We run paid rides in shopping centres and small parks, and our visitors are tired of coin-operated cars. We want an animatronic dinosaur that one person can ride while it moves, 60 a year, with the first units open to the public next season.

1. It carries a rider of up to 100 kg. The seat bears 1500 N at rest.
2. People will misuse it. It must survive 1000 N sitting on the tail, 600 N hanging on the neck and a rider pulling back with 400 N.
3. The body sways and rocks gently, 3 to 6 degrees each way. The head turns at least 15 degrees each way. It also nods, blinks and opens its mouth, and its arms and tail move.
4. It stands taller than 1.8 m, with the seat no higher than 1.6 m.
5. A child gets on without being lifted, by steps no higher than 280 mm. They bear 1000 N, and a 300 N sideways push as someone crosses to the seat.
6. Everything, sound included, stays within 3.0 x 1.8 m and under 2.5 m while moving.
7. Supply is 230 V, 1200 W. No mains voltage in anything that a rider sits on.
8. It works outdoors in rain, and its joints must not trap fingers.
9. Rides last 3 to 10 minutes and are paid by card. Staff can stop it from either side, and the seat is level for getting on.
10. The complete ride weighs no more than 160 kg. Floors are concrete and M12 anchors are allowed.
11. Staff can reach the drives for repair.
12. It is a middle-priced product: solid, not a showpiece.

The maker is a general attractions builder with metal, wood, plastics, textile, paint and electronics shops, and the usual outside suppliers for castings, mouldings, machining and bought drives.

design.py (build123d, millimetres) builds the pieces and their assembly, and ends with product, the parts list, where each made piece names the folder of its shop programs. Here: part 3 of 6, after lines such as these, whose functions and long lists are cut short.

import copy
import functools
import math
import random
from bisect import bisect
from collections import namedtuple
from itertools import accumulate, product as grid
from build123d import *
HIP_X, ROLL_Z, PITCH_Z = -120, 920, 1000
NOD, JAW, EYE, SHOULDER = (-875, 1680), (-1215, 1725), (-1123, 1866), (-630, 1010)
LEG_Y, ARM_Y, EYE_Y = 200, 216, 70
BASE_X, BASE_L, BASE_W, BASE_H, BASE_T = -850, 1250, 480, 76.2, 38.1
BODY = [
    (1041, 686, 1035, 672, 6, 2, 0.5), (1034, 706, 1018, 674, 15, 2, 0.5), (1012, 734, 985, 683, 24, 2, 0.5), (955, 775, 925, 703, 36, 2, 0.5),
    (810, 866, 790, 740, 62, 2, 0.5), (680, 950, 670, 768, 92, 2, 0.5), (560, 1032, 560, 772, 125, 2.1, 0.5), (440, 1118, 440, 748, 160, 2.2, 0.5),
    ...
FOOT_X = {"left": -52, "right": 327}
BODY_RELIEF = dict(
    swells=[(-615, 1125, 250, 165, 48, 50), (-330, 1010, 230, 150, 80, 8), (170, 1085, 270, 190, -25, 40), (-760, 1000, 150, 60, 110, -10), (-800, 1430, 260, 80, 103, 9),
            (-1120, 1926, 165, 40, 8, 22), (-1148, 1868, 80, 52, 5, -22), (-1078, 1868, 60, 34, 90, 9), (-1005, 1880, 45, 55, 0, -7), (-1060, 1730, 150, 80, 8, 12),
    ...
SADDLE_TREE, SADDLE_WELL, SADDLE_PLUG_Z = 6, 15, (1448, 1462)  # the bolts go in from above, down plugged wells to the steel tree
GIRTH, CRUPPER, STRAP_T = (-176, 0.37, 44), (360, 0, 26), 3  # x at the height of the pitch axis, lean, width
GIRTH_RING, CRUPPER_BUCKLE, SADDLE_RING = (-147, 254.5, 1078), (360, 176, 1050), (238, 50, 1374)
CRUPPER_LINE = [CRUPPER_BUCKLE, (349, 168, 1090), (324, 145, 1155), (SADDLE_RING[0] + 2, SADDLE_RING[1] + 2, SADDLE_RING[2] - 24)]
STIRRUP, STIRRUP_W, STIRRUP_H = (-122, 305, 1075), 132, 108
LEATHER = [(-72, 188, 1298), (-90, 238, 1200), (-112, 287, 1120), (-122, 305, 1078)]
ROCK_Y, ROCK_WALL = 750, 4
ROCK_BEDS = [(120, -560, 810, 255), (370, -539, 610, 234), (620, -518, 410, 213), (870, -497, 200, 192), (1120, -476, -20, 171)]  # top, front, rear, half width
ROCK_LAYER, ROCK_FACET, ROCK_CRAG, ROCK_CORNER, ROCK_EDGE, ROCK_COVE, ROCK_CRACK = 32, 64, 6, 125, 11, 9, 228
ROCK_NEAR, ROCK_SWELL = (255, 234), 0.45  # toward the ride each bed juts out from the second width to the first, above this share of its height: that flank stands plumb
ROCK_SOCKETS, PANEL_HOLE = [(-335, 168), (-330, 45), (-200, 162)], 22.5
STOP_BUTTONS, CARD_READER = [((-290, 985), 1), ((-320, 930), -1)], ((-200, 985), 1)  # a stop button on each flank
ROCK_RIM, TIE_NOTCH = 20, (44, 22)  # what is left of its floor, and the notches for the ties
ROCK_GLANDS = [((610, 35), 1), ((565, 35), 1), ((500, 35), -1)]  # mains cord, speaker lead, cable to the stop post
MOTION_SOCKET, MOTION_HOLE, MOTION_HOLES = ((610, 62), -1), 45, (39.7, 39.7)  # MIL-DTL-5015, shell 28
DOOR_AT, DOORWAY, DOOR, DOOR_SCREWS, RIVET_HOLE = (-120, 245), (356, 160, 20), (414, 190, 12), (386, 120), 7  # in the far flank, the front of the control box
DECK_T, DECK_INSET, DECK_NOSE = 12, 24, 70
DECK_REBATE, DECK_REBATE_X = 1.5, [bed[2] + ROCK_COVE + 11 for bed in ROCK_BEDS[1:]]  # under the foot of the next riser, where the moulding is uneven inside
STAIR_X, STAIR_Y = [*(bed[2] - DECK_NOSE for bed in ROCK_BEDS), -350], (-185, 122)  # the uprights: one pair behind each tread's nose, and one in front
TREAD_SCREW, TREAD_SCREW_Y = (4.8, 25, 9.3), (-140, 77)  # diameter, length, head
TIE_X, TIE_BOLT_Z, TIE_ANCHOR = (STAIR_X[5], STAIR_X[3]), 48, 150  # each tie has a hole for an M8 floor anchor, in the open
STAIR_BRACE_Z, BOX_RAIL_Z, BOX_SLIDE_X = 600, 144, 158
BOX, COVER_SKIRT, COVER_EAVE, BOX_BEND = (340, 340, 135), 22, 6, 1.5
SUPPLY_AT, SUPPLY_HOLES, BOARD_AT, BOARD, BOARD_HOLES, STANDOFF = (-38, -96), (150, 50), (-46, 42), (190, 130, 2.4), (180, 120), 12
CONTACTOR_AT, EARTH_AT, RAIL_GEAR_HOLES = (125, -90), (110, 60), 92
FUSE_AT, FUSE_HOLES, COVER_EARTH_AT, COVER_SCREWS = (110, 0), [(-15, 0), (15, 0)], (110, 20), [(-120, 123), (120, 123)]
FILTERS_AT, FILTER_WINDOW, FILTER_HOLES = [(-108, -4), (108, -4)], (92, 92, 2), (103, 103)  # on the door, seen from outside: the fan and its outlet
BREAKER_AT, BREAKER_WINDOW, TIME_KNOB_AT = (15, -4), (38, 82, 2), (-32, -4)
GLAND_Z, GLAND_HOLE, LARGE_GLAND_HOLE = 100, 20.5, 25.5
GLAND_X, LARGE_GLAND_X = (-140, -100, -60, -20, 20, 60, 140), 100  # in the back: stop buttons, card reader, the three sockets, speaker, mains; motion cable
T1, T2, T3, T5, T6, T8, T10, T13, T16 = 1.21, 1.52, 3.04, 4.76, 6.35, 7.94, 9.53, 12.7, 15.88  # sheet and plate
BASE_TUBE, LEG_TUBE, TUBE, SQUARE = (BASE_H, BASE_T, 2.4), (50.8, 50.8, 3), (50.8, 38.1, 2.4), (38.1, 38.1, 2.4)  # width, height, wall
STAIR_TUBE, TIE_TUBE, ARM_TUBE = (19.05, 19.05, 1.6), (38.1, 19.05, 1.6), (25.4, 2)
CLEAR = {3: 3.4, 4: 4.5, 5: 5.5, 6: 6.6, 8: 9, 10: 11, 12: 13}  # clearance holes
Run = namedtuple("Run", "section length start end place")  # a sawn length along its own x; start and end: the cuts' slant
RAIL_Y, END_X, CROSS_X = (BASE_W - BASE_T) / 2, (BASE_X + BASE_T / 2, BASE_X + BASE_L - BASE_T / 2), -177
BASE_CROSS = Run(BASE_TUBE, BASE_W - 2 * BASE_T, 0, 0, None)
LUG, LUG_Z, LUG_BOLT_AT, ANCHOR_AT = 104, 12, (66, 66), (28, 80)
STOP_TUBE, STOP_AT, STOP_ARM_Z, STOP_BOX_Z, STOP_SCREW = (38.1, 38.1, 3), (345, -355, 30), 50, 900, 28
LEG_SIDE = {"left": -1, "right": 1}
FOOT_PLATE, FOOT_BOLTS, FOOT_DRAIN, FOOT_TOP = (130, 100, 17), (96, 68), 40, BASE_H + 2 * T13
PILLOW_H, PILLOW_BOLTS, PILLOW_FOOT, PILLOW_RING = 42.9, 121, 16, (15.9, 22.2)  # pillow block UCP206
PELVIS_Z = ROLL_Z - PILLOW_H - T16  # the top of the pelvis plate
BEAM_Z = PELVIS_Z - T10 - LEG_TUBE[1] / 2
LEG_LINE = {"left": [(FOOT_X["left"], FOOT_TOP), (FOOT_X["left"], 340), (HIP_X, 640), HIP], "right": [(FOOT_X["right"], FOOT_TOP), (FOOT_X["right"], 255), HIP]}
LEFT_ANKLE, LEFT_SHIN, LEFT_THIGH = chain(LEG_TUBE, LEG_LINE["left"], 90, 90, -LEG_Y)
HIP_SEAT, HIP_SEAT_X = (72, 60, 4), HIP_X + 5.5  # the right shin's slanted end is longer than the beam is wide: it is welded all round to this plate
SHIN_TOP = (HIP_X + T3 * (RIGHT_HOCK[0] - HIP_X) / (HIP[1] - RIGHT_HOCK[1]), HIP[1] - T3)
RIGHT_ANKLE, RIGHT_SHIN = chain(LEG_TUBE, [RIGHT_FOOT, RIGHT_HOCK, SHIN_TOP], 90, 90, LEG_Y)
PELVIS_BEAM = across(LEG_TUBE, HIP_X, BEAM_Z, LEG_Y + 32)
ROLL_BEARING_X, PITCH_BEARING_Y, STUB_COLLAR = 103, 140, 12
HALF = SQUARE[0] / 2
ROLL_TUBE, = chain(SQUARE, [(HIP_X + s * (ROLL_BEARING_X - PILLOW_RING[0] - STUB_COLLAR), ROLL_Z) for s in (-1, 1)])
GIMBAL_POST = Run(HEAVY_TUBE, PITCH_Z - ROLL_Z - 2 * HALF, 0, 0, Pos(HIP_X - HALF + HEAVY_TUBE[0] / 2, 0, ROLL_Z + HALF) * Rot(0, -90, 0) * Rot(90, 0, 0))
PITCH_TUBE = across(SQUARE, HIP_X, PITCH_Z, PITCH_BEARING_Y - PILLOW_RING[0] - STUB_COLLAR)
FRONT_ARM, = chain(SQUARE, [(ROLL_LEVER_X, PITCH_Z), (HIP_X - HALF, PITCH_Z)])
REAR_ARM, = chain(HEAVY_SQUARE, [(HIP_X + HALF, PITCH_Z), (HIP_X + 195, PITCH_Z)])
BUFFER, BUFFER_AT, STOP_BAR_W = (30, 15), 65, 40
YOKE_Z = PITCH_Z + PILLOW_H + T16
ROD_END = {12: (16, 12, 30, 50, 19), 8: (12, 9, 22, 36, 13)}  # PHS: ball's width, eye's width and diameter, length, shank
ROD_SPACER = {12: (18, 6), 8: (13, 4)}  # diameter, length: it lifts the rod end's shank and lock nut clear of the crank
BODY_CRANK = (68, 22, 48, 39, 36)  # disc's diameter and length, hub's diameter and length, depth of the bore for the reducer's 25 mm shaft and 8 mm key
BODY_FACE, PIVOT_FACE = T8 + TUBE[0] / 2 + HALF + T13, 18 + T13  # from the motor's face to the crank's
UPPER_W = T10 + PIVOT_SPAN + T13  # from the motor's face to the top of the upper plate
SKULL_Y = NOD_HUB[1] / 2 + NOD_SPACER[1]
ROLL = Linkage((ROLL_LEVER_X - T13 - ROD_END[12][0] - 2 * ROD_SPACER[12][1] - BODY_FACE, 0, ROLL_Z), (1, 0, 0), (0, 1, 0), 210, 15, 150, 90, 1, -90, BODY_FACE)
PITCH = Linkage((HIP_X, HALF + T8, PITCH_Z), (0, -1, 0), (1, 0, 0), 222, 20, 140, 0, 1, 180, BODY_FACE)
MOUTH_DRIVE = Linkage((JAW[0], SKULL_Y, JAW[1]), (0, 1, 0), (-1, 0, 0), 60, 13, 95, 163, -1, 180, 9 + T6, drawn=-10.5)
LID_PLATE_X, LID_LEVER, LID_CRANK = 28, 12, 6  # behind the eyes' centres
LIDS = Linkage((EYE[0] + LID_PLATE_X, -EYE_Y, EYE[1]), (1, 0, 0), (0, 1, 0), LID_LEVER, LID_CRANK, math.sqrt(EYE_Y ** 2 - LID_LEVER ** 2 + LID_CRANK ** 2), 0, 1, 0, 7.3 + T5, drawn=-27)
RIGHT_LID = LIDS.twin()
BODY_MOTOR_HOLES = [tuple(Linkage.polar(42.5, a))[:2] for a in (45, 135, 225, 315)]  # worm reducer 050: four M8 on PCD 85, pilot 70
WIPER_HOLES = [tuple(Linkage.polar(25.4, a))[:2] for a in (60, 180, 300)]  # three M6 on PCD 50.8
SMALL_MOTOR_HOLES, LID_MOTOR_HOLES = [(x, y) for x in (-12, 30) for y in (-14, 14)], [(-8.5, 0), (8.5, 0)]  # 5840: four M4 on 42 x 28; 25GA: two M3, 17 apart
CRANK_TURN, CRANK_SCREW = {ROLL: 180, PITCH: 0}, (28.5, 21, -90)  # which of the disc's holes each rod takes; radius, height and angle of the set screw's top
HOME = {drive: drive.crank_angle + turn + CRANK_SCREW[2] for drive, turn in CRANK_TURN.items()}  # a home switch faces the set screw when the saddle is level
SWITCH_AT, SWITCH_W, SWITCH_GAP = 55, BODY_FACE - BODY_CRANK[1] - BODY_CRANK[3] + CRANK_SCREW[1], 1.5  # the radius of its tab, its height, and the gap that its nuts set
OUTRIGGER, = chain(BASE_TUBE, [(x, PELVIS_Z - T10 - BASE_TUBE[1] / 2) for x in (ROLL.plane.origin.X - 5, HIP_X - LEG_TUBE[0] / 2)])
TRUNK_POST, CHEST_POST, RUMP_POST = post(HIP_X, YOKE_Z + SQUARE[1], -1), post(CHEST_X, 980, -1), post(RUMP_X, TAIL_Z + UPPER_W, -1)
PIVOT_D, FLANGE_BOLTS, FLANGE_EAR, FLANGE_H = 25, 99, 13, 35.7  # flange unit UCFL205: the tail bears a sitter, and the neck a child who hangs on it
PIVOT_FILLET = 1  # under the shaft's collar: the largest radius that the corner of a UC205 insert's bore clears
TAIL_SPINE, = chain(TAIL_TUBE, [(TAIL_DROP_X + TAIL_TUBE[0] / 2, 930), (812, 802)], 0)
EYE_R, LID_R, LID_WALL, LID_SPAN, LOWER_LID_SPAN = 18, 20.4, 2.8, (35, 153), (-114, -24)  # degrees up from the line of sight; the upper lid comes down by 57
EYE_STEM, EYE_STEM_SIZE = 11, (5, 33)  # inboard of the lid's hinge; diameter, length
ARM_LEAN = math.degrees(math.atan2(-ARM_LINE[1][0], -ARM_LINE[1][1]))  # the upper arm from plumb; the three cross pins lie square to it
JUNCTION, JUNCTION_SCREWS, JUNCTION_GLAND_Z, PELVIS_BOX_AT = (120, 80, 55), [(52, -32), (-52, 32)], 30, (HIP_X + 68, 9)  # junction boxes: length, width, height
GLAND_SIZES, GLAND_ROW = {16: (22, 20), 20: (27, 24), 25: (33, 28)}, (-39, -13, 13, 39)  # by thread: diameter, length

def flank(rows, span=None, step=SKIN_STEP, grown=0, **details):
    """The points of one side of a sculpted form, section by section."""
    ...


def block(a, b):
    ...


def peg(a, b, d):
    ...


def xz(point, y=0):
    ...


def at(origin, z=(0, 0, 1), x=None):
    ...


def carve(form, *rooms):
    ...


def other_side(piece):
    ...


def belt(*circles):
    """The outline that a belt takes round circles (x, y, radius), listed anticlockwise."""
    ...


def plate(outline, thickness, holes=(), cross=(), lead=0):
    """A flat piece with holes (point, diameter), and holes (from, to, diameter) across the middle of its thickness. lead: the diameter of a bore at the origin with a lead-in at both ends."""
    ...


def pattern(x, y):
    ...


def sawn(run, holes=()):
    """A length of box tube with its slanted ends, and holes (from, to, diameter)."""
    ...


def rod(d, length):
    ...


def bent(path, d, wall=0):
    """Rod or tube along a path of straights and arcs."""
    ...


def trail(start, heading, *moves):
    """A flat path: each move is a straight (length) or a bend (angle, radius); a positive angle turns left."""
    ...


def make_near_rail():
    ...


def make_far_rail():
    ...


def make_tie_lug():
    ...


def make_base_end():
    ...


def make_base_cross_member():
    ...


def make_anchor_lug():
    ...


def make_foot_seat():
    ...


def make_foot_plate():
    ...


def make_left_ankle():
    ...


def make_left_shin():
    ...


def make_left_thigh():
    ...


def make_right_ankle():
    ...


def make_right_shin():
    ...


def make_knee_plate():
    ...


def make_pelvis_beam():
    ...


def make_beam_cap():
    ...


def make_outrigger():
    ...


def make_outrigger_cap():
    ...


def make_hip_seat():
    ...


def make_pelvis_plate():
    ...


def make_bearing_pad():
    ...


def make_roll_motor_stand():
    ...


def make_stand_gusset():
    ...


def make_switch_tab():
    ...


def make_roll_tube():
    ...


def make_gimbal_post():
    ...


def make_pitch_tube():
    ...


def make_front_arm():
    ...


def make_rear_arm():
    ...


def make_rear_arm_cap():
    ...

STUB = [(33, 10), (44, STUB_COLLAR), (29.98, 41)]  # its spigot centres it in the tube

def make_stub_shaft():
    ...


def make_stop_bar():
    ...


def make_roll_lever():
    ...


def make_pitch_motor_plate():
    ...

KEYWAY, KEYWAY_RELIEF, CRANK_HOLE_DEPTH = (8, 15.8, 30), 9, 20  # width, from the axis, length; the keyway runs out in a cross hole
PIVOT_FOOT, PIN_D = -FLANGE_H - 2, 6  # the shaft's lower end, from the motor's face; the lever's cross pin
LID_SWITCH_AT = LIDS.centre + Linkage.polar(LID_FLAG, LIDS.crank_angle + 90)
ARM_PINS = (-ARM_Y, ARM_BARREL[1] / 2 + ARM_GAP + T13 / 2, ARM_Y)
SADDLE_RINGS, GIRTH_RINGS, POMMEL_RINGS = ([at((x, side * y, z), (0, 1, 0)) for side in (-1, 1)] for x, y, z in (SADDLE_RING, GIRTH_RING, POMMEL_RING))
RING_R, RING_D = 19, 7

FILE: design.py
def girdle(x, lean, grown):
    """The line in which a leaning plane meets the trunk."""
    points = []
    for line in zip(*flank(BODY, (5, 17), 22, grown, swells=BODY_RELIEF["swells"])):
        offs = [p[0] - x - lean * (p[2] - PITCH_Z) for p in line]
        k = next(k for k, off in enumerate(offs) if off < 0)
        points.append(Vector(line[k]) + (Vector(line[k - 1]) - Vector(line[k])) * (offs[k] / (offs[k] - offs[k - 1])))
    return Wire([Edge.make_spline(points + [Vector(p.X, -p.Y, p.Z) for p in points[-2:0:-1]], periodic=True, parameters=list(range(2 * len(points) - 1)))])


def strap_round(x, lean, width):
    outer, inner = (Solid.make_loft([girdle(x + s * (width / 2 + past), lean, grown) for s in (-1, 1)], ruled=True) for grown, past in ((STRAP_T - 0.5, 0), (-0.5, 1)))
    return carve(outer, inner)


def webbing(points, width, side=1):
    """A flat strap through points, its width along x."""
    with BuildPart() as part:
        for x, y, z in points:
            with BuildSketch(Plane((x, side * y, z))):
                Rectangle(width, STRAP_T * 1.2)
        loft()
    return part.solid()


def with_eyes(strap, rings, end):
    """A strap whose ends are sewn round the tops (end 1) or the bottoms (-1) of rings."""
    with BuildPart() as part:
        add(strap)
        for place in rings:
            eye = place.position + Vector(0, 0, end * (RING_R - 1))
            add(peg(eye - Vector(8, 0, 0), eye + Vector(8, 0, 0), RING_D + 9))
            add(peg(eye - Vector(30, 0, 0), eye + Vector(30, 0, 0), RING_D + 2.2), mode=Mode.SUBTRACT)
    return max(part.solids(), key=lambda s: s.volume)


def make_girth():
    return with_eyes(strap_round(*GIRTH) & block((-500, -400, 600), (0, 400, GIRTH_RING[2] - RING_R - 1)), GIRTH_RINGS, -1)


@functools.cache
def make_billet_left():
    return with_eyes(strap_round(*GIRTH[:2], 24) & block((-500, -400, GIRTH_RING[2] + RING_R + 1), (0, -75, 1500)), GIRTH_RINGS[:1], 1)


def make_billet_right():
    return other_side(make_billet_left())


def make_crupper():
    x, y, z = CRUPPER_BUCKLE
    with BuildPart() as part:
        add(strap_round(*CRUPPER) & block((0, -400, 600), (600, 400, z + 12)))
        for side in (-1, 1):
            add(webbing(CRUPPER_LINE, CRUPPER[2] - 4, side))
            add(Pos(x, side * (y + 8), z - 22) * Rot(side * 16, 0, -side * 12) * Box(CRUPPER[2] + 4, 10, 64, mode=Mode.PRIVATE))
    return with_eyes(part.solid(), SADDLE_RINGS, -1)


def make_strap_ring():
    with BuildPart() as part:
        Torus(RING_R, RING_D / 2)
    return part.part


def make_stirrup_leather_left():
    return webbing(LEATHER, 24, -1)


def make_stirrup_leather_right():
    return webbing(LEATHER, 24)


def make_stirrup():
    """Its origin is the top of the bow; it hangs toward -y."""
    r = STIRRUP_W / 2 - 4
    with BuildPart() as part:
        add(bent(trail((r, -STIRRUP_H), 90, STIRRUP_H - r, (180, r), STIRRUP_H - r), 8))
        with BuildSketch(Plane.XZ.offset(STIRRUP_H - 2)):
            SlotOverall(STIRRUP_W + 4, 38)
        extrude(amount=8)
    return part.solid()


def make_stirrup_tread():
    with BuildPart() as part:
        with BuildSketch(Plane.XZ.offset(STIRRUP_H + 6)):
            SlotOverall(STIRRUP_W - 12, 36)
        extrude(amount=10)
    return part.solid()


def rock_plan(front, rear, half, near):
    """Points round a bed, anticlockwise; three on the near flank lie across the crack."""
    r, points = ROCK_CORNER, []
    corners = [[Vector(x, y) + Vector(r, 0).rotate(Axis.Z, 90 * k + a) for a in range(0, 91, 30)]
               for k, (x, y) in enumerate(((rear - r, half - r), (front + r, half - r), (front + r, r - near), (rear - r, r - near)))]
    for corner, (start, *_) in zip(corners, corners[1:] + corners[:1]):
        count = round((start - corner[-1]).length / ROCK_FACET)
        line = [corner[-1] + (start - corner[-1]) * (k / count) for k in range(1, count)]
        if start.Y == corner[-1].Y < 0 and start.X > ROCK_CRACK + 60:
            line = sorted([p for p in line if abs(p.X - ROCK_CRACK) > 40] + [Vector(ROCK_CRACK + u, -near) for u in (-13, 0, 13)], key=lambda p: p.X)
        points += corner + line
    return points


def outward(points):
    """At each corner of a plan, the step that moves both its sides out by one."""
    sides = [(b - a).cross(Vector(0, 0, 1)).normalized() for a, b in zip(points, points[1:] + points[:1])]
    return [(u + v) / (1 + u.dot(v)) for u, v in zip(sides[-1:] + sides, sides)]


def rock_layer(plan, z, crag):
    """One stratum: it juts or recedes and breaks into crags, boldest toward the front and the ride; it lies flat round the fittings and the door."""
    dice, points = random.Random(round(z)), []
    jut, phase = dice.uniform(-0.7, 0.7), dice.uniform(0, 7)
    for p, n in zip(plan, outward(plan)):
        clear = min(max(abs(p.X - x) - long, abs(z - level) - high, 0) if n.Y * side > 0.9 else 99 for (x, level), side, long, high in ROCK_FLATS)
        bold = (clear > 0) * (1 if p.X < ROCK_CRACK + 100 and n.Y < 0.4 and n.X < 0.4 else 0.3)
        rough = jut + 0.7 * math.sin(p.X / 140 + z / 55) + (0.7 * math.sin(p.X / 60 + phase) + dice.uniform(-0.4, 0.4)) * (abs(n.Y) > 0.4)
        lift = 0.3 * jut - 0.55 * (p.X == ROCK_CRACK) if p.Y < 0 and abs(p.X - ROCK_CRACK) < 20 else rough * bold
        points.append(Vector(p.X, p.Y, z) + n * crag * lift)
    return points


def rock_edge(plan, z, out, up, steps):
    """The rows of a rounded edge, from the flank to the level z: it runs so far out, and lies so far below (up > 0) or above z."""
    angles = [math.pi / 2 * k / steps for k in range(1, steps + 1)]
    return [[p + n * out * (1 - math.cos(a)) + Vector(0, 0, z - up * (1 - math.sin(a))) for p, n in zip(plan, outward(plan))] for a in angles]


def swollen(plan, near, share):
    """A bed's plan at that share of its height."""
    factor = 1 + (ROCK_NEAR[0] / near - 1) * max(share - ROCK_SWELL, 0) / (1 - ROCK_SWELL)
    return [Vector(p.X, min(p.Y, p.Y * factor)) for p in plan]


def rock_beds():
    """The rows of points of each bed, from its foot to the edge of its tread."""
    beds, low = [], 0
    for top, *outline in ROCK_BEDS:
        near, start = ROCK_NEAR[low > 0], low + (ROCK_COVE if low else ROCK_EDGE)
        plan, count = rock_plan(*outline, near), round((top - ROCK_EDGE - start) / ROCK_LAYER)
        foot = rock_edge(plan, low, ROCK_COVE, -ROCK_COVE, 5) if low else rock_edge(plan, low, -ROCK_EDGE, -ROCK_EDGE, 4)
        rows = [rock_layer(swollen(plan, near, k / count), start + (top - ROCK_EDGE - start) * k / count, ROCK_CRAG * (0 < k < count)) for k in range(count + 1)]
        beds.append(foot[::-1] + rows + rock_edge(swollen(plan, near, 1), top, -ROCK_EDGE, ROCK_EDGE, 4))
        low = top
    return beds


def crags(rows):
    """The triangles between the rows of a bed, by row and point."""
    for k, i in grid(range(len(rows) - 1), range(len(rows[0]))):
        a, b, c, d = (k, i - 1), (k, i), (k + 1, i), (k + 1, i - 1)
        yield from ((a, b, c), (a, c, d)) if (i + k) % 2 else ((b, c, d), (b, d, a))


def inside_of(rows, first):
    """The points of a bed, each moved in so that it lies one wall behind the crags that meet in it; treads and floor stay level."""
    normals = [[[] for _ in row] for row in rows]
    for corners in crags(rows):
        a, b, c = (rows[k][i] for k, i in corners)
        for k, i in corners:
            normals[k][i].append(tuple((b - a).cross(c - a).normalized()))
    moved = []
    for k, row in enumerate(rows):
        level = ROCK_WALL * (1 if first and not k else -1) if k in (0, len(rows) - 1) else None
        moved.append([])
        for point, near in zip(row, normals[k]):
            step = [0, 0, level or 0]
            for _ in range(40):
                misses = [ROCK_WALL + sum(u * v for u, v in zip(step, n)) for n in near]
                step = [v - sum(miss * n[j] for miss, n in zip(misses, near)) / len(near) * (j < 2 or not level) for j, v in enumerate(step)]
            moved[-1].append(point + Vector(step))
    return moved


def rock_form(hollow=False):
    """The rock's outside, or the room in it."""
    beds = [inside_of(rows, not k) if hollow else rows for k, rows in enumerate(rock_beds())]
    faces = [Face(Wire.make_polygon(beds[0][0]))]
    for rows, above in zip(beds, beds[1:] + [None]):
        faces += [Face(Wire.make_polygon([rows[k][i] for k, i in corners])) for corners in crags(rows)]
        faces.append(Face(Wire.make_polygon(rows[-1]), [Wire.make_polygon(above[0])] if above else []))
    return Solid(Shell(faces))


def on_rock(point, side, inward=0):
    """The place of a fitting in the rock's flank, in the rock's own coordinates; its z points out."""
    half = next(bed[3] for bed in ROCK_BEDS if point[1] < bed[0]) if side > 0 else ROCK_NEAR[point[1] > ROCK_BEDS[0][0]]
    return at(xz(point, side * half), (0, side, 0)) * Pos(0, 0, -inward)


ROCK_FITTINGS = [*((p, -1) for p in ROCK_SOCKETS), *STOP_BUTTONS, CARD_READER]
ROCK_FLATS = [*((*fitting, 85, 52) for fitting in [*ROCK_FITTINGS, *ROCK_GLANDS, MOTION_SOCKET]), (DOOR_AT, 1, DOOR[0] / 2 + ROCK_FACET, DOOR[1] / 2 + ROCK_LAYER / 2)]
DOOR_NUTS, MOTION_SCREWS = ([((u + x, v + z), side) for x, z in pattern(*holes)] for ((u, v), side), holes in (((DOOR_AT, 1), DOOR_SCREWS), (MOTION_SOCKET, MOTION_HOLES)))
ROCK_HOLES = [(fitting, d) for fittings, d in ((ROCK_FITTINGS, PANEL_HOLE), (ROCK_GLANDS, GLAND_HOLE), (DOOR_NUTS, RIVET_HOLE), ([MOTION_SOCKET], MOTION_HOLE), (MOTION_SCREWS, CLEAR[3])) for fitting in fittings]
ROCK_OPENING = (sum(ROCK_BEDS[0][1:3]) / 2, ROCK_BEDS[0][2] - ROCK_BEDS[0][1] - 2 * ROCK_RIM, 2 * (ROCK_BEDS[0][3] - ROCK_RIM), ROCK_CORNER - ROCK_RIM)  # middle, length, width, corner
TREAD_BARS = [(x, bed[0] - ROCK_WALL - DECK_T) for x, bed in zip(STAIR_X, ROCK_BEDS + ROCK_BEDS[-1:])]  # x, top
TREAD_SCREWS, TREAD_SCREW_HOLE = [(x, y, top + DECK_T + ROCK_WALL) for x, top in TREAD_BARS for y in TREAD_SCREW_Y], 5.5


def countersunk(d, length, head):
    """A shank under a cone of 90 degrees, whose top is z = 0."""
    with BuildPart() as part:
        with BuildSketch(Plane.XZ):
            Polygon((0, 0), (0, -length), (d / 2, -length), (d / 2, (d - head) / 2), (head / 2, 0), align=None)
        revolve(axis=Axis.Z)
    return part.solid()


def make_rock():
    """The treads are gritted against slipping, which is not drawn"""
    with BuildPart() as part:
        add(rock_form(), clean=False)
        add(rock_form(hollow=True), mode=Mode.SUBTRACT, clean=False)
        with BuildSketch(Pos(ROCK_OPENING[0], 0, -1)):
            RectangleRounded(*ROCK_OPENING[1:])
        extrude(amount=ROCK_WALL + 2, mode=Mode.SUBTRACT, clean=False)
        with BuildSketch(on_rock(DOOR_AT, 1, ROCK_WALL + 1)):
            RectangleRounded(*DOORWAY)
        extrude(amount=ROCK_WALL + 2, mode=Mode.SUBTRACT, clean=False)
        add([block((x - TIE_NOTCH[0] / 2, -ROCK_NEAR[0] - 25, -1), (x + TIE_NOTCH[0] / 2, 0, TIE_NOTCH[1])) for x in TIE_X], mode=Mode.SUBTRACT, clean=False)
        add([on_rock(p, side) * peg((0, 0, -25), (0, 0, 25), d) for (p, side), d in ROCK_HOLES], mode=Mode.SUBTRACT, clean=False)
        add([Pos(p) * countersunk(TREAD_SCREW_HOLE, ROCK_WALL + 1, TREAD_SCREW[2]) for p in TREAD_SCREWS], mode=Mode.SUBTRACT, clean=False)
    return part.solid()


def deck_blank(k):
    """The k-th deck, from the uprights of the next tread to its own nose; the top one is round in front too."""
    (_, front, rear, half), r, top = ROCK_BEDS[k], ROCK_CORNER - DECK_INSET, k == len(ROCK_BEDS) - 1
    near, far, (x, corner) = DECK_INSET - ROCK_NEAR[1], half - DECK_INSET, (front + ROCK_CORNER, r) if top else (STAIR_X[k + 1] + STAIR_TUBE[0] / 2 + 6, 5)
    outline = belt((x, near + corner, corner), (rear - ROCK_CORNER, near + r, r), (rear - ROCK_CORNER, far - r, r), (x, far - corner, corner))
    return plate(outline, DECK_T, [((x, y), TREAD_SCREW_HOLE) for x in STAIR_X[k:k + 1 + top] for y in TREAD_SCREW_Y])


def tread_deck(k):
    return built([deck_blank(k)], [block((STAIR_X[k + 1], -ROCK_NEAR[0], DECK_T - DECK_REBATE), (DECK_REBATE_X[k], ROCK_NEAR[0], DECK_T))])


def make_tread_deck_a():
    return tread_deck(0)


def make_tread_deck_b():
    return tread_deck(1)


def make_tread_deck_c():
    return tread_deck(2)


def make_tread_deck_d():
    return tread_deck(3)


def make_tread_deck_e():
    return deck_blank(4)


STAIR_W, STAIR_START = STAIR_TUBE[0], STAIR_X[-1] - TIE_TUBE[0] / 2
STAIR_RUNNER, STAIR_BAR, STAIR_SILL, STAIR_RAIL = (Run(STAIR_TUBE, length, 0, 0, None) for length in (
    STAIR_X[0] + STAIR_W / 2 - STAIR_START, STAIR_Y[1] - STAIR_Y[0] + STAIR_W, STAIR_Y[1] - STAIR_Y[0] - STAIR_W, STAIR_X[3] - STAIR_X[5] - STAIR_W))
STAIR_LEGS = [Run(STAIR_TUBE, top - 2 * STAIR_W, 0, 0, None) for _, top in TREAD_BARS[:5]]
STAIR_RAIL_TOP = TREAD_BARS[3][1] - STAIR_W  # over the control box, the top tread stands on posts from a rail
STAIR_POST = Run(STAIR_TUBE, TREAD_BARS[4][1] - STAIR_W - STAIR_RAIL_TOP, 0, 0, None)
TIE_START = BASE_W / 2 + T13 + T6
STAIR_TIE = Run(TIE_TUBE, ROCK_Y + STAIR_Y[0] - STAIR_W / 2 - TIE_START, 0, 0, None)


def make_stair_runner():
    return sawn(STAIR_RUNNER)


def make_tread_bar():
    return sawn(STAIR_BAR, [((x, 0, 0), (x, 0, STAIR_W), 3.9) for x in (y - STAIR_Y[0] + STAIR_W / 2 for y in TREAD_SCREW_Y)])


def make_cross_bar():
    return sawn(STAIR_BAR)


def make_stair_sill():
    return sawn(STAIR_SILL)


def make_stair_tie():
    return sawn(STAIR_TIE, [((TIE_ANCHOR, 0, -STAIR_W), (TIE_ANCHOR, 0, STAIR_W), CLEAR[8])])


def make_tie_tab():
    half = TIE_TUBE[0] / 2 + 2
    return plate(belt((2 - half, 2, 2), (half - 2, 2, 2), (0, TIE_BOLT_Z, half - 2)), T6, [((0, TIE_BOLT_Z), CLEAR[10])])


def make_stair_rail():
    return sawn(STAIR_RAIL)


def make_stair_post():
    return sawn(STAIR_POST)


def make_stair_leg_a():
    return sawn(STAIR_LEGS[0])


def make_stair_leg_b():
    return sawn(STAIR_LEGS[1])


def make_stair_leg_c():
    return sawn(STAIR_LEGS[2])


def make_stair_leg_d():
    return sawn(STAIR_LEGS[3])


def make_stair_leg_e():
    return sawn(STAIR_LEGS[4])


# ================================================================ control box
def shifted(centre, points):
    return [(centre[0] + x, centre[1] + y) for x, y in points]


SUPPLY_SCREWS, BOARD_SCREWS = shifted(SUPPLY_AT, pattern(*SUPPLY_HOLES)), shifted(BOARD_AT, pattern(*BOARD_HOLES))
FLOOR_SCREWS = [*shifted(CONTACTOR_AT, pattern(0, RAIL_GEAR_HOLES)[:2]), *shifted(FUSE_AT, FUSE_HOLES)]
CHASSIS_HOLES = [*((p, CLEAR[4]) for p in [*SUPPLY_SCREWS, *FLOOR_SCREWS]), (EARTH_AT, CLEAR[5]), *((p, CLEAR[3]) for p in BOARD_SCREWS)]
DOOR_GEAR_SCREWS = [*(p for centre in FILTERS_AT for p in shifted(centre, pattern(*FILTER_HOLES))), *shifted(BREAKER_AT, pattern(0, RAIL_GEAR_HOLES)[:2])]
COVER_W, COVER_L, COVER_TOP, GASKET_T = BOX[0] + 2 * T1 + 0.2, BOX[1] + COVER_EAVE, BOX[2] + T1 + 1, 1.5


def channel(width, length, height):
    """A sheet bent to a U along x, on z = 0."""
    with BuildPart() as part:
        with BuildSketch(Plane.YZ):
            with Locations((0, height)):
                RectangleRounded(width, 2 * height, BOX_BEND + T1)
                RectangleRounded(width - 2 * T1, 2 * (height - T1), BOX_BEND, mode=Mode.SUBTRACT)
            Rectangle(2 * width, 2 * height, mode=Mode.INTERSECT)
        extrude(amount=length / 2, both=True)
    return part.part


def make_box_chassis():
    """Floor and sides; the back and the door are welded to its ends."""
    with BuildPart() as part:
        add(channel(*BOX), rotation=(0, 0, 90))
        for (x, y), d in CHASSIS_HOLES:
            add(peg((x, y, -1), (x, y, 3), d), mode=Mode.SUBTRACT)
        for y, z in COVER_SCREWS:
            add(peg((-BOX[0], y, z), (BOX[0], y, z), 3.3), mode=Mode.SUBTRACT)
    return part.part


def make_box_back():
    r = BOX_BEND + T1
    outline = belt(*((x * (BOX[0] / 2 - corner), z, corner) for x, z, corner in ((-1, r, r), (1, r, r), (1, BOX[2] - 2, 2), (-1, BOX[2] - 2, 2))))
    return plate(outline, T1, [*(((x, GLAND_Z), GLAND_HOLE) for x in GLAND_X), ((LARGE_GLAND_X, GLAND_Z), LARGE_GLAND_HOLE)])


def make_rock_door():
    with BuildSketch() as outline:
        RectangleRounded(*DOOR)
        for centre, window in [*((p, FILTER_WINDOW) for p in FILTERS_AT), (BREAKER_AT, BREAKER_WINDOW)]:
            with Locations(centre):
                RectangleRounded(*window, mode=Mode.SUBTRACT)
    return plate(outline.sketch, T2, [*((p, CLEAR[5] + 1.5) for p in pattern(*DOOR_SCREWS)), *((p, CLEAR[4]) for p in DOOR_GEAR_SCREWS), (TIME_KNOB_AT, PANEL_HOLE)])


def make_door_gasket():
    """Closed-cell sponge; the door presses it to the height of the rivet nuts' flanges."""
    length, height, corner = DOORWAY
    with BuildSketch() as outline:
        RectangleRounded(length + 18, height + 26, corner + 9)
        RectangleRounded(length + 2, height + 2, corner + 1, mode=Mode.SUBTRACT)
    return plate(outline.sketch, GASKET_T)


def make_box_cover():
    """It is made upside down. Its skirts lap the sides, and its eave the back."""
    with BuildPart() as part:
        add(channel(COVER_W, COVER_L, COVER_SKIRT), rotation=(0, 0, 90))
        for y, z in COVER_SCREWS:
            add(peg((-BOX[0], y + COVER_EAVE / 2, COVER_TOP - z), (BOX[0], y + COVER_EAVE / 2, COVER_TOP - z), CLEAR[4]), mode=Mode.SUBTRACT)
        add(drum(CLEAR[5], -1, 3, -COVER_EARTH_AT[0], COVER_EARTH_AT[1] + COVER_EAVE / 2), mode=Mode.SUBTRACT)
    return part.part

def make_sequencer_board():
    return plate(Rectangle(*BOARD[:2]), BOARD[2], [(p, 3.2) for p in pattern(*BOARD_HOLES)])


# ================================================================ bought parts
CAP = {3: (5.5, 2.5), 4: (7, 3), 5: (8.5, 4), 6: (10, 5), 8: (13, 6), 10: (16, 8), 12: (18, 10), 14: (21, 12)}  # ISO 4762: head, key
NUT = {3: (5.5, 2.4), 4: (7, 3.2), 5: (8, 4.7), 6: (10, 5.2), 8: (13, 6.8), 10: (16, 8.4), 12: (18, 10.8)}  # ISO 4032: across flats, height


def hexagon(across_flats, z0, z1):
    return extrude(Plane.XY.offset(z0) * RegularPolygon(across_flats / 2, 6, major_radius=False, rotation=30), z1 - z0)


def drum(d, z0, z1, x=0, y=0):
    return peg((x, y, z0), (x, y, z1), d)


def built(solids, hollows=()):
    with BuildPart() as part:
        for solid in solids:
            add(solid)
        for hollow in hollows:
            add(hollow, mode=Mode.SUBTRACT)
    return part.part


@functools.cache
def cap_screw(d, length):
    return built([drum(d, -length, 0), drum(CAP[d][0], 0, d)], [hexagon(CAP[d][1], 0.45 * d, d)])


@functools.cache
def hex_bolt(d, length):
    return built([drum(d, -length, 0), hexagon(NUT[d][0], 0, 0.625 * d)])


@functools.cache
def set_screw(d, length):
    return built([drum(d, -length, 0)], [hexagon(d / 2, -min(d, length) / 2, 0)])


@functools.cache
def tapping_screw():
    return built([drum(4.2, -9.5, 0), drum(8, 0, 3)], [block((-2, -0.5, 1), (2, 0.5, 3)), block((-0.5, -2, 1), (0.5, 2, 3))])


@functools.cache
def shoulder_screw(d, length, thread, thread_l, head, head_h):
    return built([drum(thread, -length - thread_l, -length), drum(d - 0.02, -length, 0), drum(head, 0, head_h)], [hexagon(d / 2, head_h / 3, head_h)])


@functools.cache
def nut(d, across_flats=None, height=None):
    return built([hexagon(across_flats or NUT[d][0], 0, height or NUT[d][1])], [drum(d, -1, 30)])


@functools.cache
def lock_nut(d):
    across_flats, height = NUT[d]
    return built([hexagon(across_flats, 0, height), drum(0.9 * across_flats, height, height + 0.3 * d)], [drum(d, -1, 30)])


@functools.cache
def ring(bore, outside, width):
    return built([drum(outside, 0, width)], [drum(bore, -1, width + 1)])


@functools.cache
def spring_pin(length):
    return built([drum(PIN_D, -length / 2, length / 2)], [drum(PIN_D - 2.4, -length, length), block((0, -0.25, -length), (PIN_D, 0.25, length))])


def studding(d, length):
    return built([drum(d, -length, 0)])


def radial(r, z=0, angle=0):
    """The place of a set screw whose top lies r from the z axis."""
    return Rot(0, 0, angle) * at((r, 0, z), (1, 0, 0))


PILLOW_SCREW_Z, FLANGE_SCREW_Z = 17.5, 31.5


@functools.cache
def pillow_housing():
    """UCP206: the shaft runs along z, the foot lies toward -y."""
    foot = block((-82.5, -PILLOW_H, -22), (82.5, PILLOW_FOOT - PILLOW_H, 22))
    web = extrude(Plane.XY.offset(-13) * belt((0, 0, 40), (-41, -30, 4), (41, -30, 4)), 26)
    return built([foot, web], [drum(41, -30, 30), *(peg((x, -50, 0), (x, 0, 0), 17) for x in (-PILLOW_BOLTS / 2, PILLOW_BOLTS / 2))])


@functools.cache
def pillow_ring():
    return built([drum(40.8, -PILLOW_RING[0], PILLOW_RING[1])], [drum(30, -30, 30), peg((0, 0, PILLOW_SCREW_Z), (30, 0, PILLOW_SCREW_Z), 6)])


@functools.cache
def flange_housing():
    """UCFL205, on z = 0, with its ears along y."""
    ears = [(0, FLANGE_BOLTS / 2, 15.5), (-0.01, 0, 34), (0, -FLANGE_BOLTS / 2, 15.5), (0.01, 0, 34)]
    return built([extrude(belt(*ears), FLANGE_EAR), drum(62, 0, 27)], [drum(34, -1, 30), *(drum(16, -1, 30, 0, y) for _, y, _ in ears[::2])])


@functools.cache
def flange_ring():
    """The inner ring of the UC205 insert, with the chamfered corners of its bore."""
    with BuildPart() as part:
        add(built([drum(33.8, 1.6, FLANGE_H)], [drum(PIVOT_D, 0, 40)]))
        chamfer(part.edges().filter_by(GeomType.CIRCLE).group_by(SortBy.RADIUS)[0], PIVOT_FILLET)
        add(peg((0, 0, FLANGE_SCREW_Z), (20, 0, FLANGE_SCREW_Z), 6), mode=Mode.SUBTRACT)
    return part.part


@functools.cache
def rod_end_eye(d):
    """The shank points along x."""
    _, width, outside, length, shank = ROD_END[d]
    start = outside / 2 - 2
    neck = block((0, -0.35 * shank, -width / 2), (start + 1, 0.35 * shank, width / 2))
    return built([drum(outside, -width / 2, width / 2), neck, peg((start, 0, 0), (length, 0, 0), shank)], [Solid.make_sphere(d / 2 + shank / 4 + 0.4), peg((length - 2 * d, 0, 0), (length, 0, 0), d)])


@functools.cache
def rod_end_ball(d):
    width, *_, shank = ROD_END[d]
    return built([Solid.make_sphere(d / 2 + shank / 4 + 0.35) & drum(40, -width / 2, width / 2)], [drum(d, -20, 20)])


def rod_height(d):
    """From a crank's face to the middle of its rod."""
    return ROD_SPACER[d][1] + ROD_END[d][0] / 2


def rod_length(drive, d):
    return drive.rod - 2 * ROD_END[d][3] + 3 * d


def rod_ends(drive, d, lift=0):
    """The places of a rod's two ends, each with its shank along x."""
    return [drive.on_rod(rod_height(d) + lift), drive.on_rod(rod_height(d) + lift, drive.rod) * Rot(0, 0, 180)]


def on_shank(d, way=0):
    return at((ROD_END[d][3] + way, 0, 0), (1, 0, 0), (0, 0, 1))


def body_motor():
    """A 200 W motor on a size 050 worm reducer; its face is z = 0, its can points along x."""
    case = extrude(Pos(0, -12, -85) * RectangleRounded(120, 144, 22), 79)
    worm = [peg((x0, -50, -42.5), (x1, -50, -42.5), d) for x0, x1, d in ((-66, 0, 50), (50, 70, 60), (70, 82, 84), (82, 205, 80), (205, 222, 66))]
    fins = [block((-45, y, -90), (45, y + 4, -80)) for y in range(-66, 45, 18)]
    return built([case, drum(104, -7, 0), drum(70, 0, 3), *worm, *fins], [drum(25.1, -40.1, 4), *(drum(8, -14, 0, *p) for p in BODY_MOTOR_HOLES)])


BODY_SHAFT_END = BODY_FACE - BODY_CRANK[1] - BODY_CRANK[3] + BODY_CRANK[4]


def body_motor_shaft():
    start = BODY_SHAFT_END - BODY_CRANK[4]
    key = block((0, -KEYWAY[0] / 2, start + 1), (KEYWAY[1] - 0.3, KEYWAY[0] / 2, start + KEYWAY[2] - 1))
    return built([drum(25, -40, BODY_SHAFT_END), key], [drum(8, BODY_SHAFT_END - 19, BODY_SHAFT_END)])


def wiper_motor():
    worm = [peg((x0, -28, -32), (x1, -28, -32), d) for x0, x1, d in ((-25, 45, 26), (42, 50, 58), (50, 132, 60), (132, 140, 30))]
    return built([drum(76, -50, -10), drum(24, -10, 9), *(drum(14, -10, 0, *p) for p in WIPER_HOLES), *worm], [drum(12.1, -20.1, 10), *(drum(6, -14, 0, *p) for p in WIPER_HOLES)])


def small_motor(can, length, shaft):
    case = extrude(Pos(9, 0, -36) * RectangleRounded(58, 40, 4), 36)
    return built([case, drum(13, 0, 2), peg((38, 0, -18), (38 + length, 0, -18), can)], [drum(shaft + 0.1, -15.1, 3), *(drum(4, -7, 0, *p) for p in SMALL_MOTOR_HOLES)])


def lid_motor():
    return built([drum(25, -21, 0), drum(24.4, -50, -21), drum(7, 0, 2.5)], [drum(4.1, -10.1, 3), *(drum(3, -5, 0, *p) for p in LID_MOTOR_HOLES)])


def motor_shaft(d, inside, drive, flat):
    """A D-shaft, its flat toward -x."""
    return built([drum(d, -inside, drive.face)], [block((-d, -d, drive.face - 1.2 * d - 1), (flat - d / 2, d, drive.face))])


def buffer():
    return built([drum(BUFFER[0], -BUFFER[1], 0), drum(8, 0, 12)])


def proximity_switch(d, length):
    return built([drum(d, 0, length)])


def junction_box(ends, sides):
    """It stands on z = 0, and has a gland for each cable. ends: the threads at +x and -x; sides: the threads along +y and along -y."""
    length, width, height = JUNCTION
    spots = [*(((s * length / 2, 0), (s, 0, 0), d) for s, d in zip((1, -1), ends)), *(((x, s * width / 2), (0, s, 0), d) for s, row in zip((1, -1), sides) for x, d in zip(GLAND_ROW, row))]
    glands = [at((*p, JUNCTION_GLAND_Z), way) * rod(*GLAND_SIZES[d]) for p, way, d in spots]
    return built([extrude(RectangleRounded(length, width, 6), height), *glands], [drum(d, z, height, *p) for p in JUNCTION_SCREWS for d, z in ((CLEAR[4], 0), (9, 3))])


def shaft_collar():
    return built([drum(25, 0, 12)], [drum(15, -1, 13), peg((0, 0, 6), (20, 0, 6), 6)])


def eyeball():
    """It looks toward -x, and has a hole along z for its stem."""
    return built([Solid.make_sphere(EYE_R)], [drum(EYE_STEM_SIZE[0] + 0.1, LID_PLATE_X + T3 - EYE_STEM_SIZE[1], EYE_R, EYE_STEM)])


def motion_socket():
    return built([extrude(RectangleRounded(50.8, 50.8, 4), 3), drum(MOTION_HOLE - 0.6, -3, 0), drum(39.7, -16, -3), drum(30, -36, -16), drum(44, 3, 22)], [drum(CLEAR[3], -1, 4, *p) for p in pattern(*MOTION_HOLES)])


def motion_plug():
    return built([drum(50, 8, 34), drum(40, 34, 66), drum(28, 66, 90)], [drum(44, 7, 22)])


def panel_socket():
    return built([drum(38, 0, 3), drum(22, -20, 0), drum(26, 3, 9)], [drum(19, -4, 10)])


def socket_cap():
    return built([drum(44, 4, 18), drum(30, 18, 26), peg((0, 10, 22), (6, 58, 38), 4), Pos(6, 60, 38) * Solid.make_sphere(7)], [drum(26, 3, 9)])


def stop_button():
    return built([drum(30, 0, 8), drum(22, -20, 0), drum(16, 8, 18), drum(40, 18, 30)])


def stop_box():
    """A stop button in a box that stands on z = 0."""
    wells = [drum(d, z, 50, 0, s * STOP_SCREW) for s in (-1, 1) for d, z in ((CLEAR[4], 0), (9, 3))]
    return built([extrude(RectangleRounded(72, 72, 6), 50), drum(30, 50, 58), drum(16, 58, 68), drum(40, 68, 80)], wells)


def card_reader():
    return built([drum(46, 0, 14), drum(22, -20, 0)])


def time_knob():
    return built([drum(29, 0, 5), drum(22, -20, 0), drum(20, 5, 19)], [block((-1, 2, 18), (1, 11, 20))])


def air_filter(depth):
    """A louvred frame on z = 0, whose slots shed the rain toward -y, and a duct of that depth behind it. Mat and fan are not drawn"""
    louvres = [Pos(0, y, 10) * Rot(45, 0, 0) * block((-42, -2.5, -16), (42, 2.5, 8)) for y in range(-40, 33, 12)]
    body = [extrude(RectangleRounded(116, 116, 5), 14), extrude(RectangleRounded(FILTER_WINDOW[0] - 1, FILTER_WINDOW[1] - 1, 3), -depth)]
    return built(body, [block((-42, -42, -depth), (42, 42, 2)), *louvres, *(drum(4, 0, 7, *p) for p in pattern(*FILTER_HOLES))])


def breaker():
    """Behind a sealed flap, in a frame on z = 0."""
    body = [extrude(RectangleRounded(56, 108, 4), 8), extrude(RectangleRounded(46, 70, 4), 22), extrude(RectangleRounded(BREAKER_WINDOW[0] - 1, BREAKER_WINDOW[1] - 1, 3), -58)]
    return built(body, [drum(4, 0, 6, *p) for p in pattern(0, RAIL_GEAR_HOLES)[:2]])


@functools.cache
def tread_screw():
    return built([countersunk(*TREAD_SCREW)], [block((-2.2, -0.5, -2), (2.2, 0.5, 0)), block((-0.5, -2.2, -2), (0.5, 2.2, 0))])


def saddle_plug():
    return built([drum(SADDLE_WELL + 0.4, -10, 2)])


def speaker():
    return built([extrude(RectangleRounded(150, 190, 18), 335)], [peg((-76, 0, z), (-69, 0, z), d) for z, d in ((105, 135), (255, 70))])


def power_supply():
    return built([block((-125, -63.5, 0), (125, 63.5, 65))], [block((107, -55, 30), (126, 55, 66)), drum(56, 63, 66, -80), *(drum(4, -1, 6, *p) for p in pattern(*SUPPLY_HOLES))])


def switchgear(width):
    """A contactor on its mounting foot."""
    body = [block((-width / 2, -52, 0), (width / 2, 52, 5)), block((-width / 2, -40, 5), (width / 2, 40, 50)), block((-width / 2, -22, 50), (width / 2, 22, 72))]
    return built(body, [drum(4, -1, 6, 0, s * RAIL_GEAR_HOLES / 2) for s in (-1, 1)])


@functools.cache
def gland(thread):
    length = GLAND_SIZES[thread][1]
    return built([hexagon(thread + 4, 0, 5), drum(thread, -9, 0), drum(thread + 2, 5, length)], [drum(thread - 6, -10, length + 1)])


RIVET_FLANGE = 1


def rivet_nut():
    return built([drum(11, 0, RIVET_FLANGE), drum(RIVET_HOLE, -12, 0)], [drum(5, -13, 2)])  # its bulge behind the wall is left off


def fuse_holder():
    return built([extrude(RectangleRounded(44, 16, 3), 26)], [drum(4, -1, 7, *p) for p in FUSE_HOLES])


def standoff():
    return built([hexagon(5.5, 0, STANDOFF)], [drum(3, -1, 20)])


# ================================================================ places that several pieces share
UP, DOWN, LEFT, RIGHT, FORE, AFT = (0, 0, 1), (0, 0, -1), (0, -1, 0), (0, 1, 0), (-1, 0, 0), (1, 0, 0)
SIDES, FLIP = (-1, 1), Rot(180, 0, 0)
LUGS = [Pos(END_X[k] - s * BASE_T / 2, t * (RAIL_Y - BASE_T / 2), LUG_Z) * Rot(0, 0, a) for k, s, t, a in ((0, -1, -1, 0), (1, 1, -1, 90), (1, 1, 1, 180), (0, -1, 1, 270))]
FEET = [Pos(x, LEG_SIDE[leg] * LEG_Y, 0) for leg, x in FOOT_X.items()]
KNEES = [(LEG_LINE["left"][1], -LEG_Y, 96), (LEG_LINE["left"][2], -LEG_Y, 96), (LEG_LINE["right"][1], LEG_Y, 110)]
ROLL_BEARINGS = [at((HIP_X + s * ROLL_BEARING_X, 0, ROLL_Z), (s, 0, 0), (0, s, 0)) for s in SIDES]
PITCH_BEARINGS = [at((HIP_X, s * PITCH_BEARING_Y, PITCH_Z), (0, s, 0), (s, 0, 0)) for s in SIDES]
ON_FOOT = Rot(-90, 0, 0)  # from a pillow block's place to its foot's
PILLOW_FEET = [ON_FOOT * Pos(s * PILLOW_BOLTS / 2, 0, PILLOW_FOOT - PILLOW_H) for s in SIDES]
ROLL_STOP, PITCH_STOP = Pos(HIP_X, 0, ROLL_Z - HALF - T16) * Rot(0, 0, 90), Pos(HIP_X, 0, YOKE_Z - T16)
SWITCH_TABS = [drive.place(drive.centre, T8, angle) * at((SWITCH_AT + T5, 0, 0), FORE, UP) for drive, angle in HOME.items()]
BODY_CRANKS = [drive.on_crank(-BODY_CRANK[1] - BODY_CRANK[3]) * Rot(0, 0, turn) for drive, turn in CRANK_TURN.items()]
UPPER_UNIT, LOWER_UNIT = Pos(0, 0, UPPER_W), Rot(0, 180, 0)
FLANGE_EARS = [unit * Pos(0, s * FLANGE_BOLTS / 2, FLANGE_EAR) for unit in (UPPER_UNIT, LOWER_UNIT) for s in SIDES]
PELVIS_BOX, TRUNK_BOX = at((*PELVIS_BOX_AT, PELVIS_Z - T10), DOWN, RIGHT), TRUNK_POST.place * Pos(TRUNK_POST.length / 2 - 10, 0, -TUBE[1] / 2 - T3) * FLIP
ARM_AXIS, NOD_AXIS = at(xz(SHOULDER), RIGHT, AFT), at(xz(NOD), RIGHT, FORE)
ARM_SHAFT_PLACE = ARM_AXIS * Rot(0, 0, ARM_LEAN)
ARM_PIN_PLACES = [ARM_SHAFT_PLACE * at((0, 0, y), AFT) for y in ARM_PINS]
JAW_AXIS = MOUTH_DRIVE.place(height=-SKULL_Y, angle=MOUTH_DRIVE.lever_angle + 180)
LID_DRIVES = (LIDS, RIGHT_LID)
LID_AXES = [drive.place(height=LIDS.face, angle=drive.lever_angle + 180) for drive in LID_DRIVES]
EYES = [drive.place(height=-LID_PLATE_X) for drive in LID_DRIVES]
UPPER_LIDS, LOWER_LIDS = ([place * Rot(0, 0, 180 + s * sum(span) / 2) for s, place in zip(SIDES, EYES)] for span in (LID_SPAN, LOWER_LID_SPAN))
TAIL_END = TAIL_SPINE.place * at((TAIL_SPINE.length, 0, 0), AFT)
ROCK = Pos(0, ROCK_Y, 0)
DOOR_PLACE = ROCK * at(xz(DOOR_AT, ROCK_BEDS[1][3] + RIVET_FLANGE), RIGHT, FORE)  # its inner face
DOOR_FRONT, BOX_FLOOR = DOOR_PLACE * Pos(0, 0, T2), BOX_RAIL_Z + 1.5 * STAIR_W
CHASSIS = Pos(DOOR_AT[0], DOOR_PLACE.position.Y - BOX[1] / 2, BOX_FLOOR)
BOX_BACK = CHASSIS * at((0, -BOX[1] / 2, 0), LEFT, AFT)  # its inner face
BAR_Y, SILL_Y = (ROCK_Y + STAIR_Y[0] + s * STAIR_W / 2 for s in SIDES)
STAIR_SIDES, TIE_LUGS = [ROCK_Y + y for y in STAIR_Y], [at((x, BASE_W / 2, TIE_BOLT_Z), RIGHT, FORE) for x in TIE_X]
CROSS_BARS = [*((x + STAIR_W, top) for x, (_, top) in zip(STAIR_X[1:5], TREAD_BARS)), *((DOOR_AT[0] + s * BOX_SLIDE_X, BOX_FLOOR) for s in SIDES)]  # x, top: under the decks, and under the box
HOME_SWITCHES = [place * Pos(SWITCH_W - T8, 0, SWITCH_AT + T5 - CRANK_SCREW[0] - SWITCH_GAP) * FLIP for place in SWITCH_TABS]
LID_SWITCH, MOTION = LIDS.place(LID_SWITCH_AT, LIDS.face - T5 - 1) * FLIP, ROCK * on_rock(*MOTION_SOCKET)
STIRRUPS = [at((STIRRUP[0], s * STIRRUP[1], STIRRUP[2]), LEFT, AFT) for s in SIDES]
STOP_SEAT, STOP_BOX = (at((STOP_AT[0], y, z), LEFT, AFT) for y, z in ((-BASE_W / 2, BASE_H / 2), (STOP_AT[1] - STOP_TUBE[0] / 2, STOP_BOX_Z)))

if __name__ == "__main__":
    assembly = Compound(children=[
        # base
        at((END_X[0], -RAIL_Y, BASE_H / 2), RIGHT, AFT) * make_near_rail(),  # Near rail
        *[at((END_X[k], s * RAIL_Y, BASE_H / 2), (s, 0, 0), (0, -s, 0)) * make_base_end() for k, s in ((0, 1), (1, -1))],  # Base end
        at((CROSS_X, -BASE_CROSS.length / 2, BASE_H / 2), FORE, RIGHT) * make_base_cross_member(),  # Base cross member
        at((END_X[1], RAIL_Y, BASE_H / 2), LEFT, FORE) * make_far_rail(),  # Far rail
        *[place * make_anchor_lug() for place in LUGS],  # Anchor lug
        *[place * Pos(0, 0, BASE_H) * make_foot_seat() for place in FEET],  # Foot seat
        *[place * make_tie_lug() for place in TIE_LUGS],  # Tie lug
        *[place * Pos(*LUG_BOLT_AT, T8) * nut(12) for place in LUGS],  # Nut M12
        *[place * Pos(*LUG_BOLT_AT, T8 + NUT[12][1]) * hex_bolt(12, 25) for place in LUGS],  # Lug bolt
        # legs and pelvis
        PELVIS_BEAM.place * make_pelvis_beam(),  # Pelvis beam
        *[at((HIP_X, s * PELVIS_BEAM.length / 2, BEAM_Z), (0, s, 0)) * make_beam_cap() for s in SIDES],  # Beam cap
        OUTRIGGER.place * make_outrigger(),  # Outrigger
        OUTRIGGER.place * at((0, 0, 0), FORE, RIGHT) * make_outrigger_cap(),  # Outrigger cap
        Pos(HIP_SEAT_X, LEG_Y, SHIN_TOP[1]) * make_hip_seat(),  # Hip seat
        LEFT_THIGH.place * make_left_thigh(),  # Left thigh
        LEFT_SHIN.place * make_left_shin(),  # Left shin
        LEFT_ANKLE.place * make_left_ankle(),  # Left ankle
        RIGHT_SHIN.place * make_right_shin(),  # Right shin
        RIGHT_ANKLE.place * make_right_ankle(),  # Right ankle
        *[at(xz(p, y + s * LEG_TUBE[0] / 2), (0, s, 0), xz((math.cos(math.radians(a)), math.sin(math.radians(a))))) * make_knee_plate() for p, y, a in KNEES for s in SIDES],  # Knee plate
        *[place * Pos(0, 0, BASE_H + T13) * make_foot_plate() for place in FEET],  # Foot plate
        Pos(HIP_X, 0, PELVIS_Z - T10) * make_pelvis_plate(),  # Pelvis plate
        *[place * ON_FOOT * Pos(0, 0, -PILLOW_H - T16) * make_bearing_pad() for place in ROLL_BEARINGS],  # Bearing pad
        ROLL.place() * make_roll_motor_stand(),  # Roll motor stand
        at((ROLL.plane.origin.X + T8, 52, PELVIS_Z), LEFT, AFT) * make_stand_gusset(),  # Stand gusset
        SWITCH_TABS[0] * make_switch_tab(),  # Switch tab
        *[place * Pos(*p, FOOT_TOP) * cap_screw(12, 25) for place in FEET for p in pattern(*FOOT_BOLTS)],  # Cap screw M12x25
        PELVIS_BOX * junction_box((25, 20), [(16, 16, 16, 16)]),  # Pelvis box
        *[PELVIS_BOX * Pos(*p, 3) * cap_screw(4, 8) for p in JUNCTION_SCREWS],  # Cap screw M4x8
        # gimbal
        ROLL_TUBE.place * make_roll_tube(),  # Roll tube
        GIMBAL_POST.place * make_gimbal_post(),  # Gimbal post
        PITCH_TUBE.place * make_pitch_tube(),  # Pitch tube
        *[place * Pos(0, 0, -PILLOW_RING[0] - STUB_COLLAR - STUB[0][1]) * make_stub_shaft() for place in ROLL_BEARINGS + PITCH_BEARINGS],  # Stub shaft
        ROLL_STOP * make_stop_bar(),  # Stop bar
        FRONT_ARM.place * make_front_arm(),  # Front arm
        REAR_ARM.place * make_rear_arm(),  # Rear arm
        REAR_ARM.place * at((REAR_ARM.length, 0, 0), AFT) * make_rear_arm_cap(),  # Rear arm cap
        ROLL.place(height=ROLL.face + 2 * rod_height(12)) * make_roll_lever(),  # Roll lever
        PITCH.place() * make_pitch_motor_plate(),  # Pitch motor plate
        SWITCH_TABS[1] * make_switch_tab(),  # Switch tab
        *[ROLL_STOP * Pos(s * BUFFER_AT, 0, 0) * buffer() for s in SIDES],  # Buffer
        PITCH.on_motor() * body_motor(),  # Pitch motor
        BODY_CRANKS[1] * Pos(0, 0, BODY_CRANK[1] + BODY_CRANK[3] - BODY_FACE) * body_motor_shaft(),  # Pitch motor shaft
        *[PITCH.on_motor(p, T8) * cap_screw(8, 20) for p in BODY_MOTOR_HOLES],  # Cap screw M8x20
        ROLL_BEARINGS[0] * pillow_housing(),  # Pillow block
        ROLL_BEARINGS[0] * pillow_ring(),  # Pillow block ring
        ROLL_BEARINGS[1] * pillow_housing(),  # Pillow block
        ROLL_BEARINGS[1] * pillow_ring(),  # Pillow block ring
        PITCH_BEARINGS[0] * pillow_housing(),  # Pillow block
        PITCH_BEARINGS[0] * pillow_ring(),  # Pillow block ring
        PITCH_BEARINGS[1] * pillow_housing(),  # Pillow block
        PITCH_BEARINGS[1] * pillow_ring(),  # Pillow block ring
        *[place * radial(STUB[2][0] / 2 + 6, PILLOW_SCREW_Z) * set_screw(6, 6) for place in ROLL_BEARINGS + PITCH_BEARINGS],  # Set screw M6x6
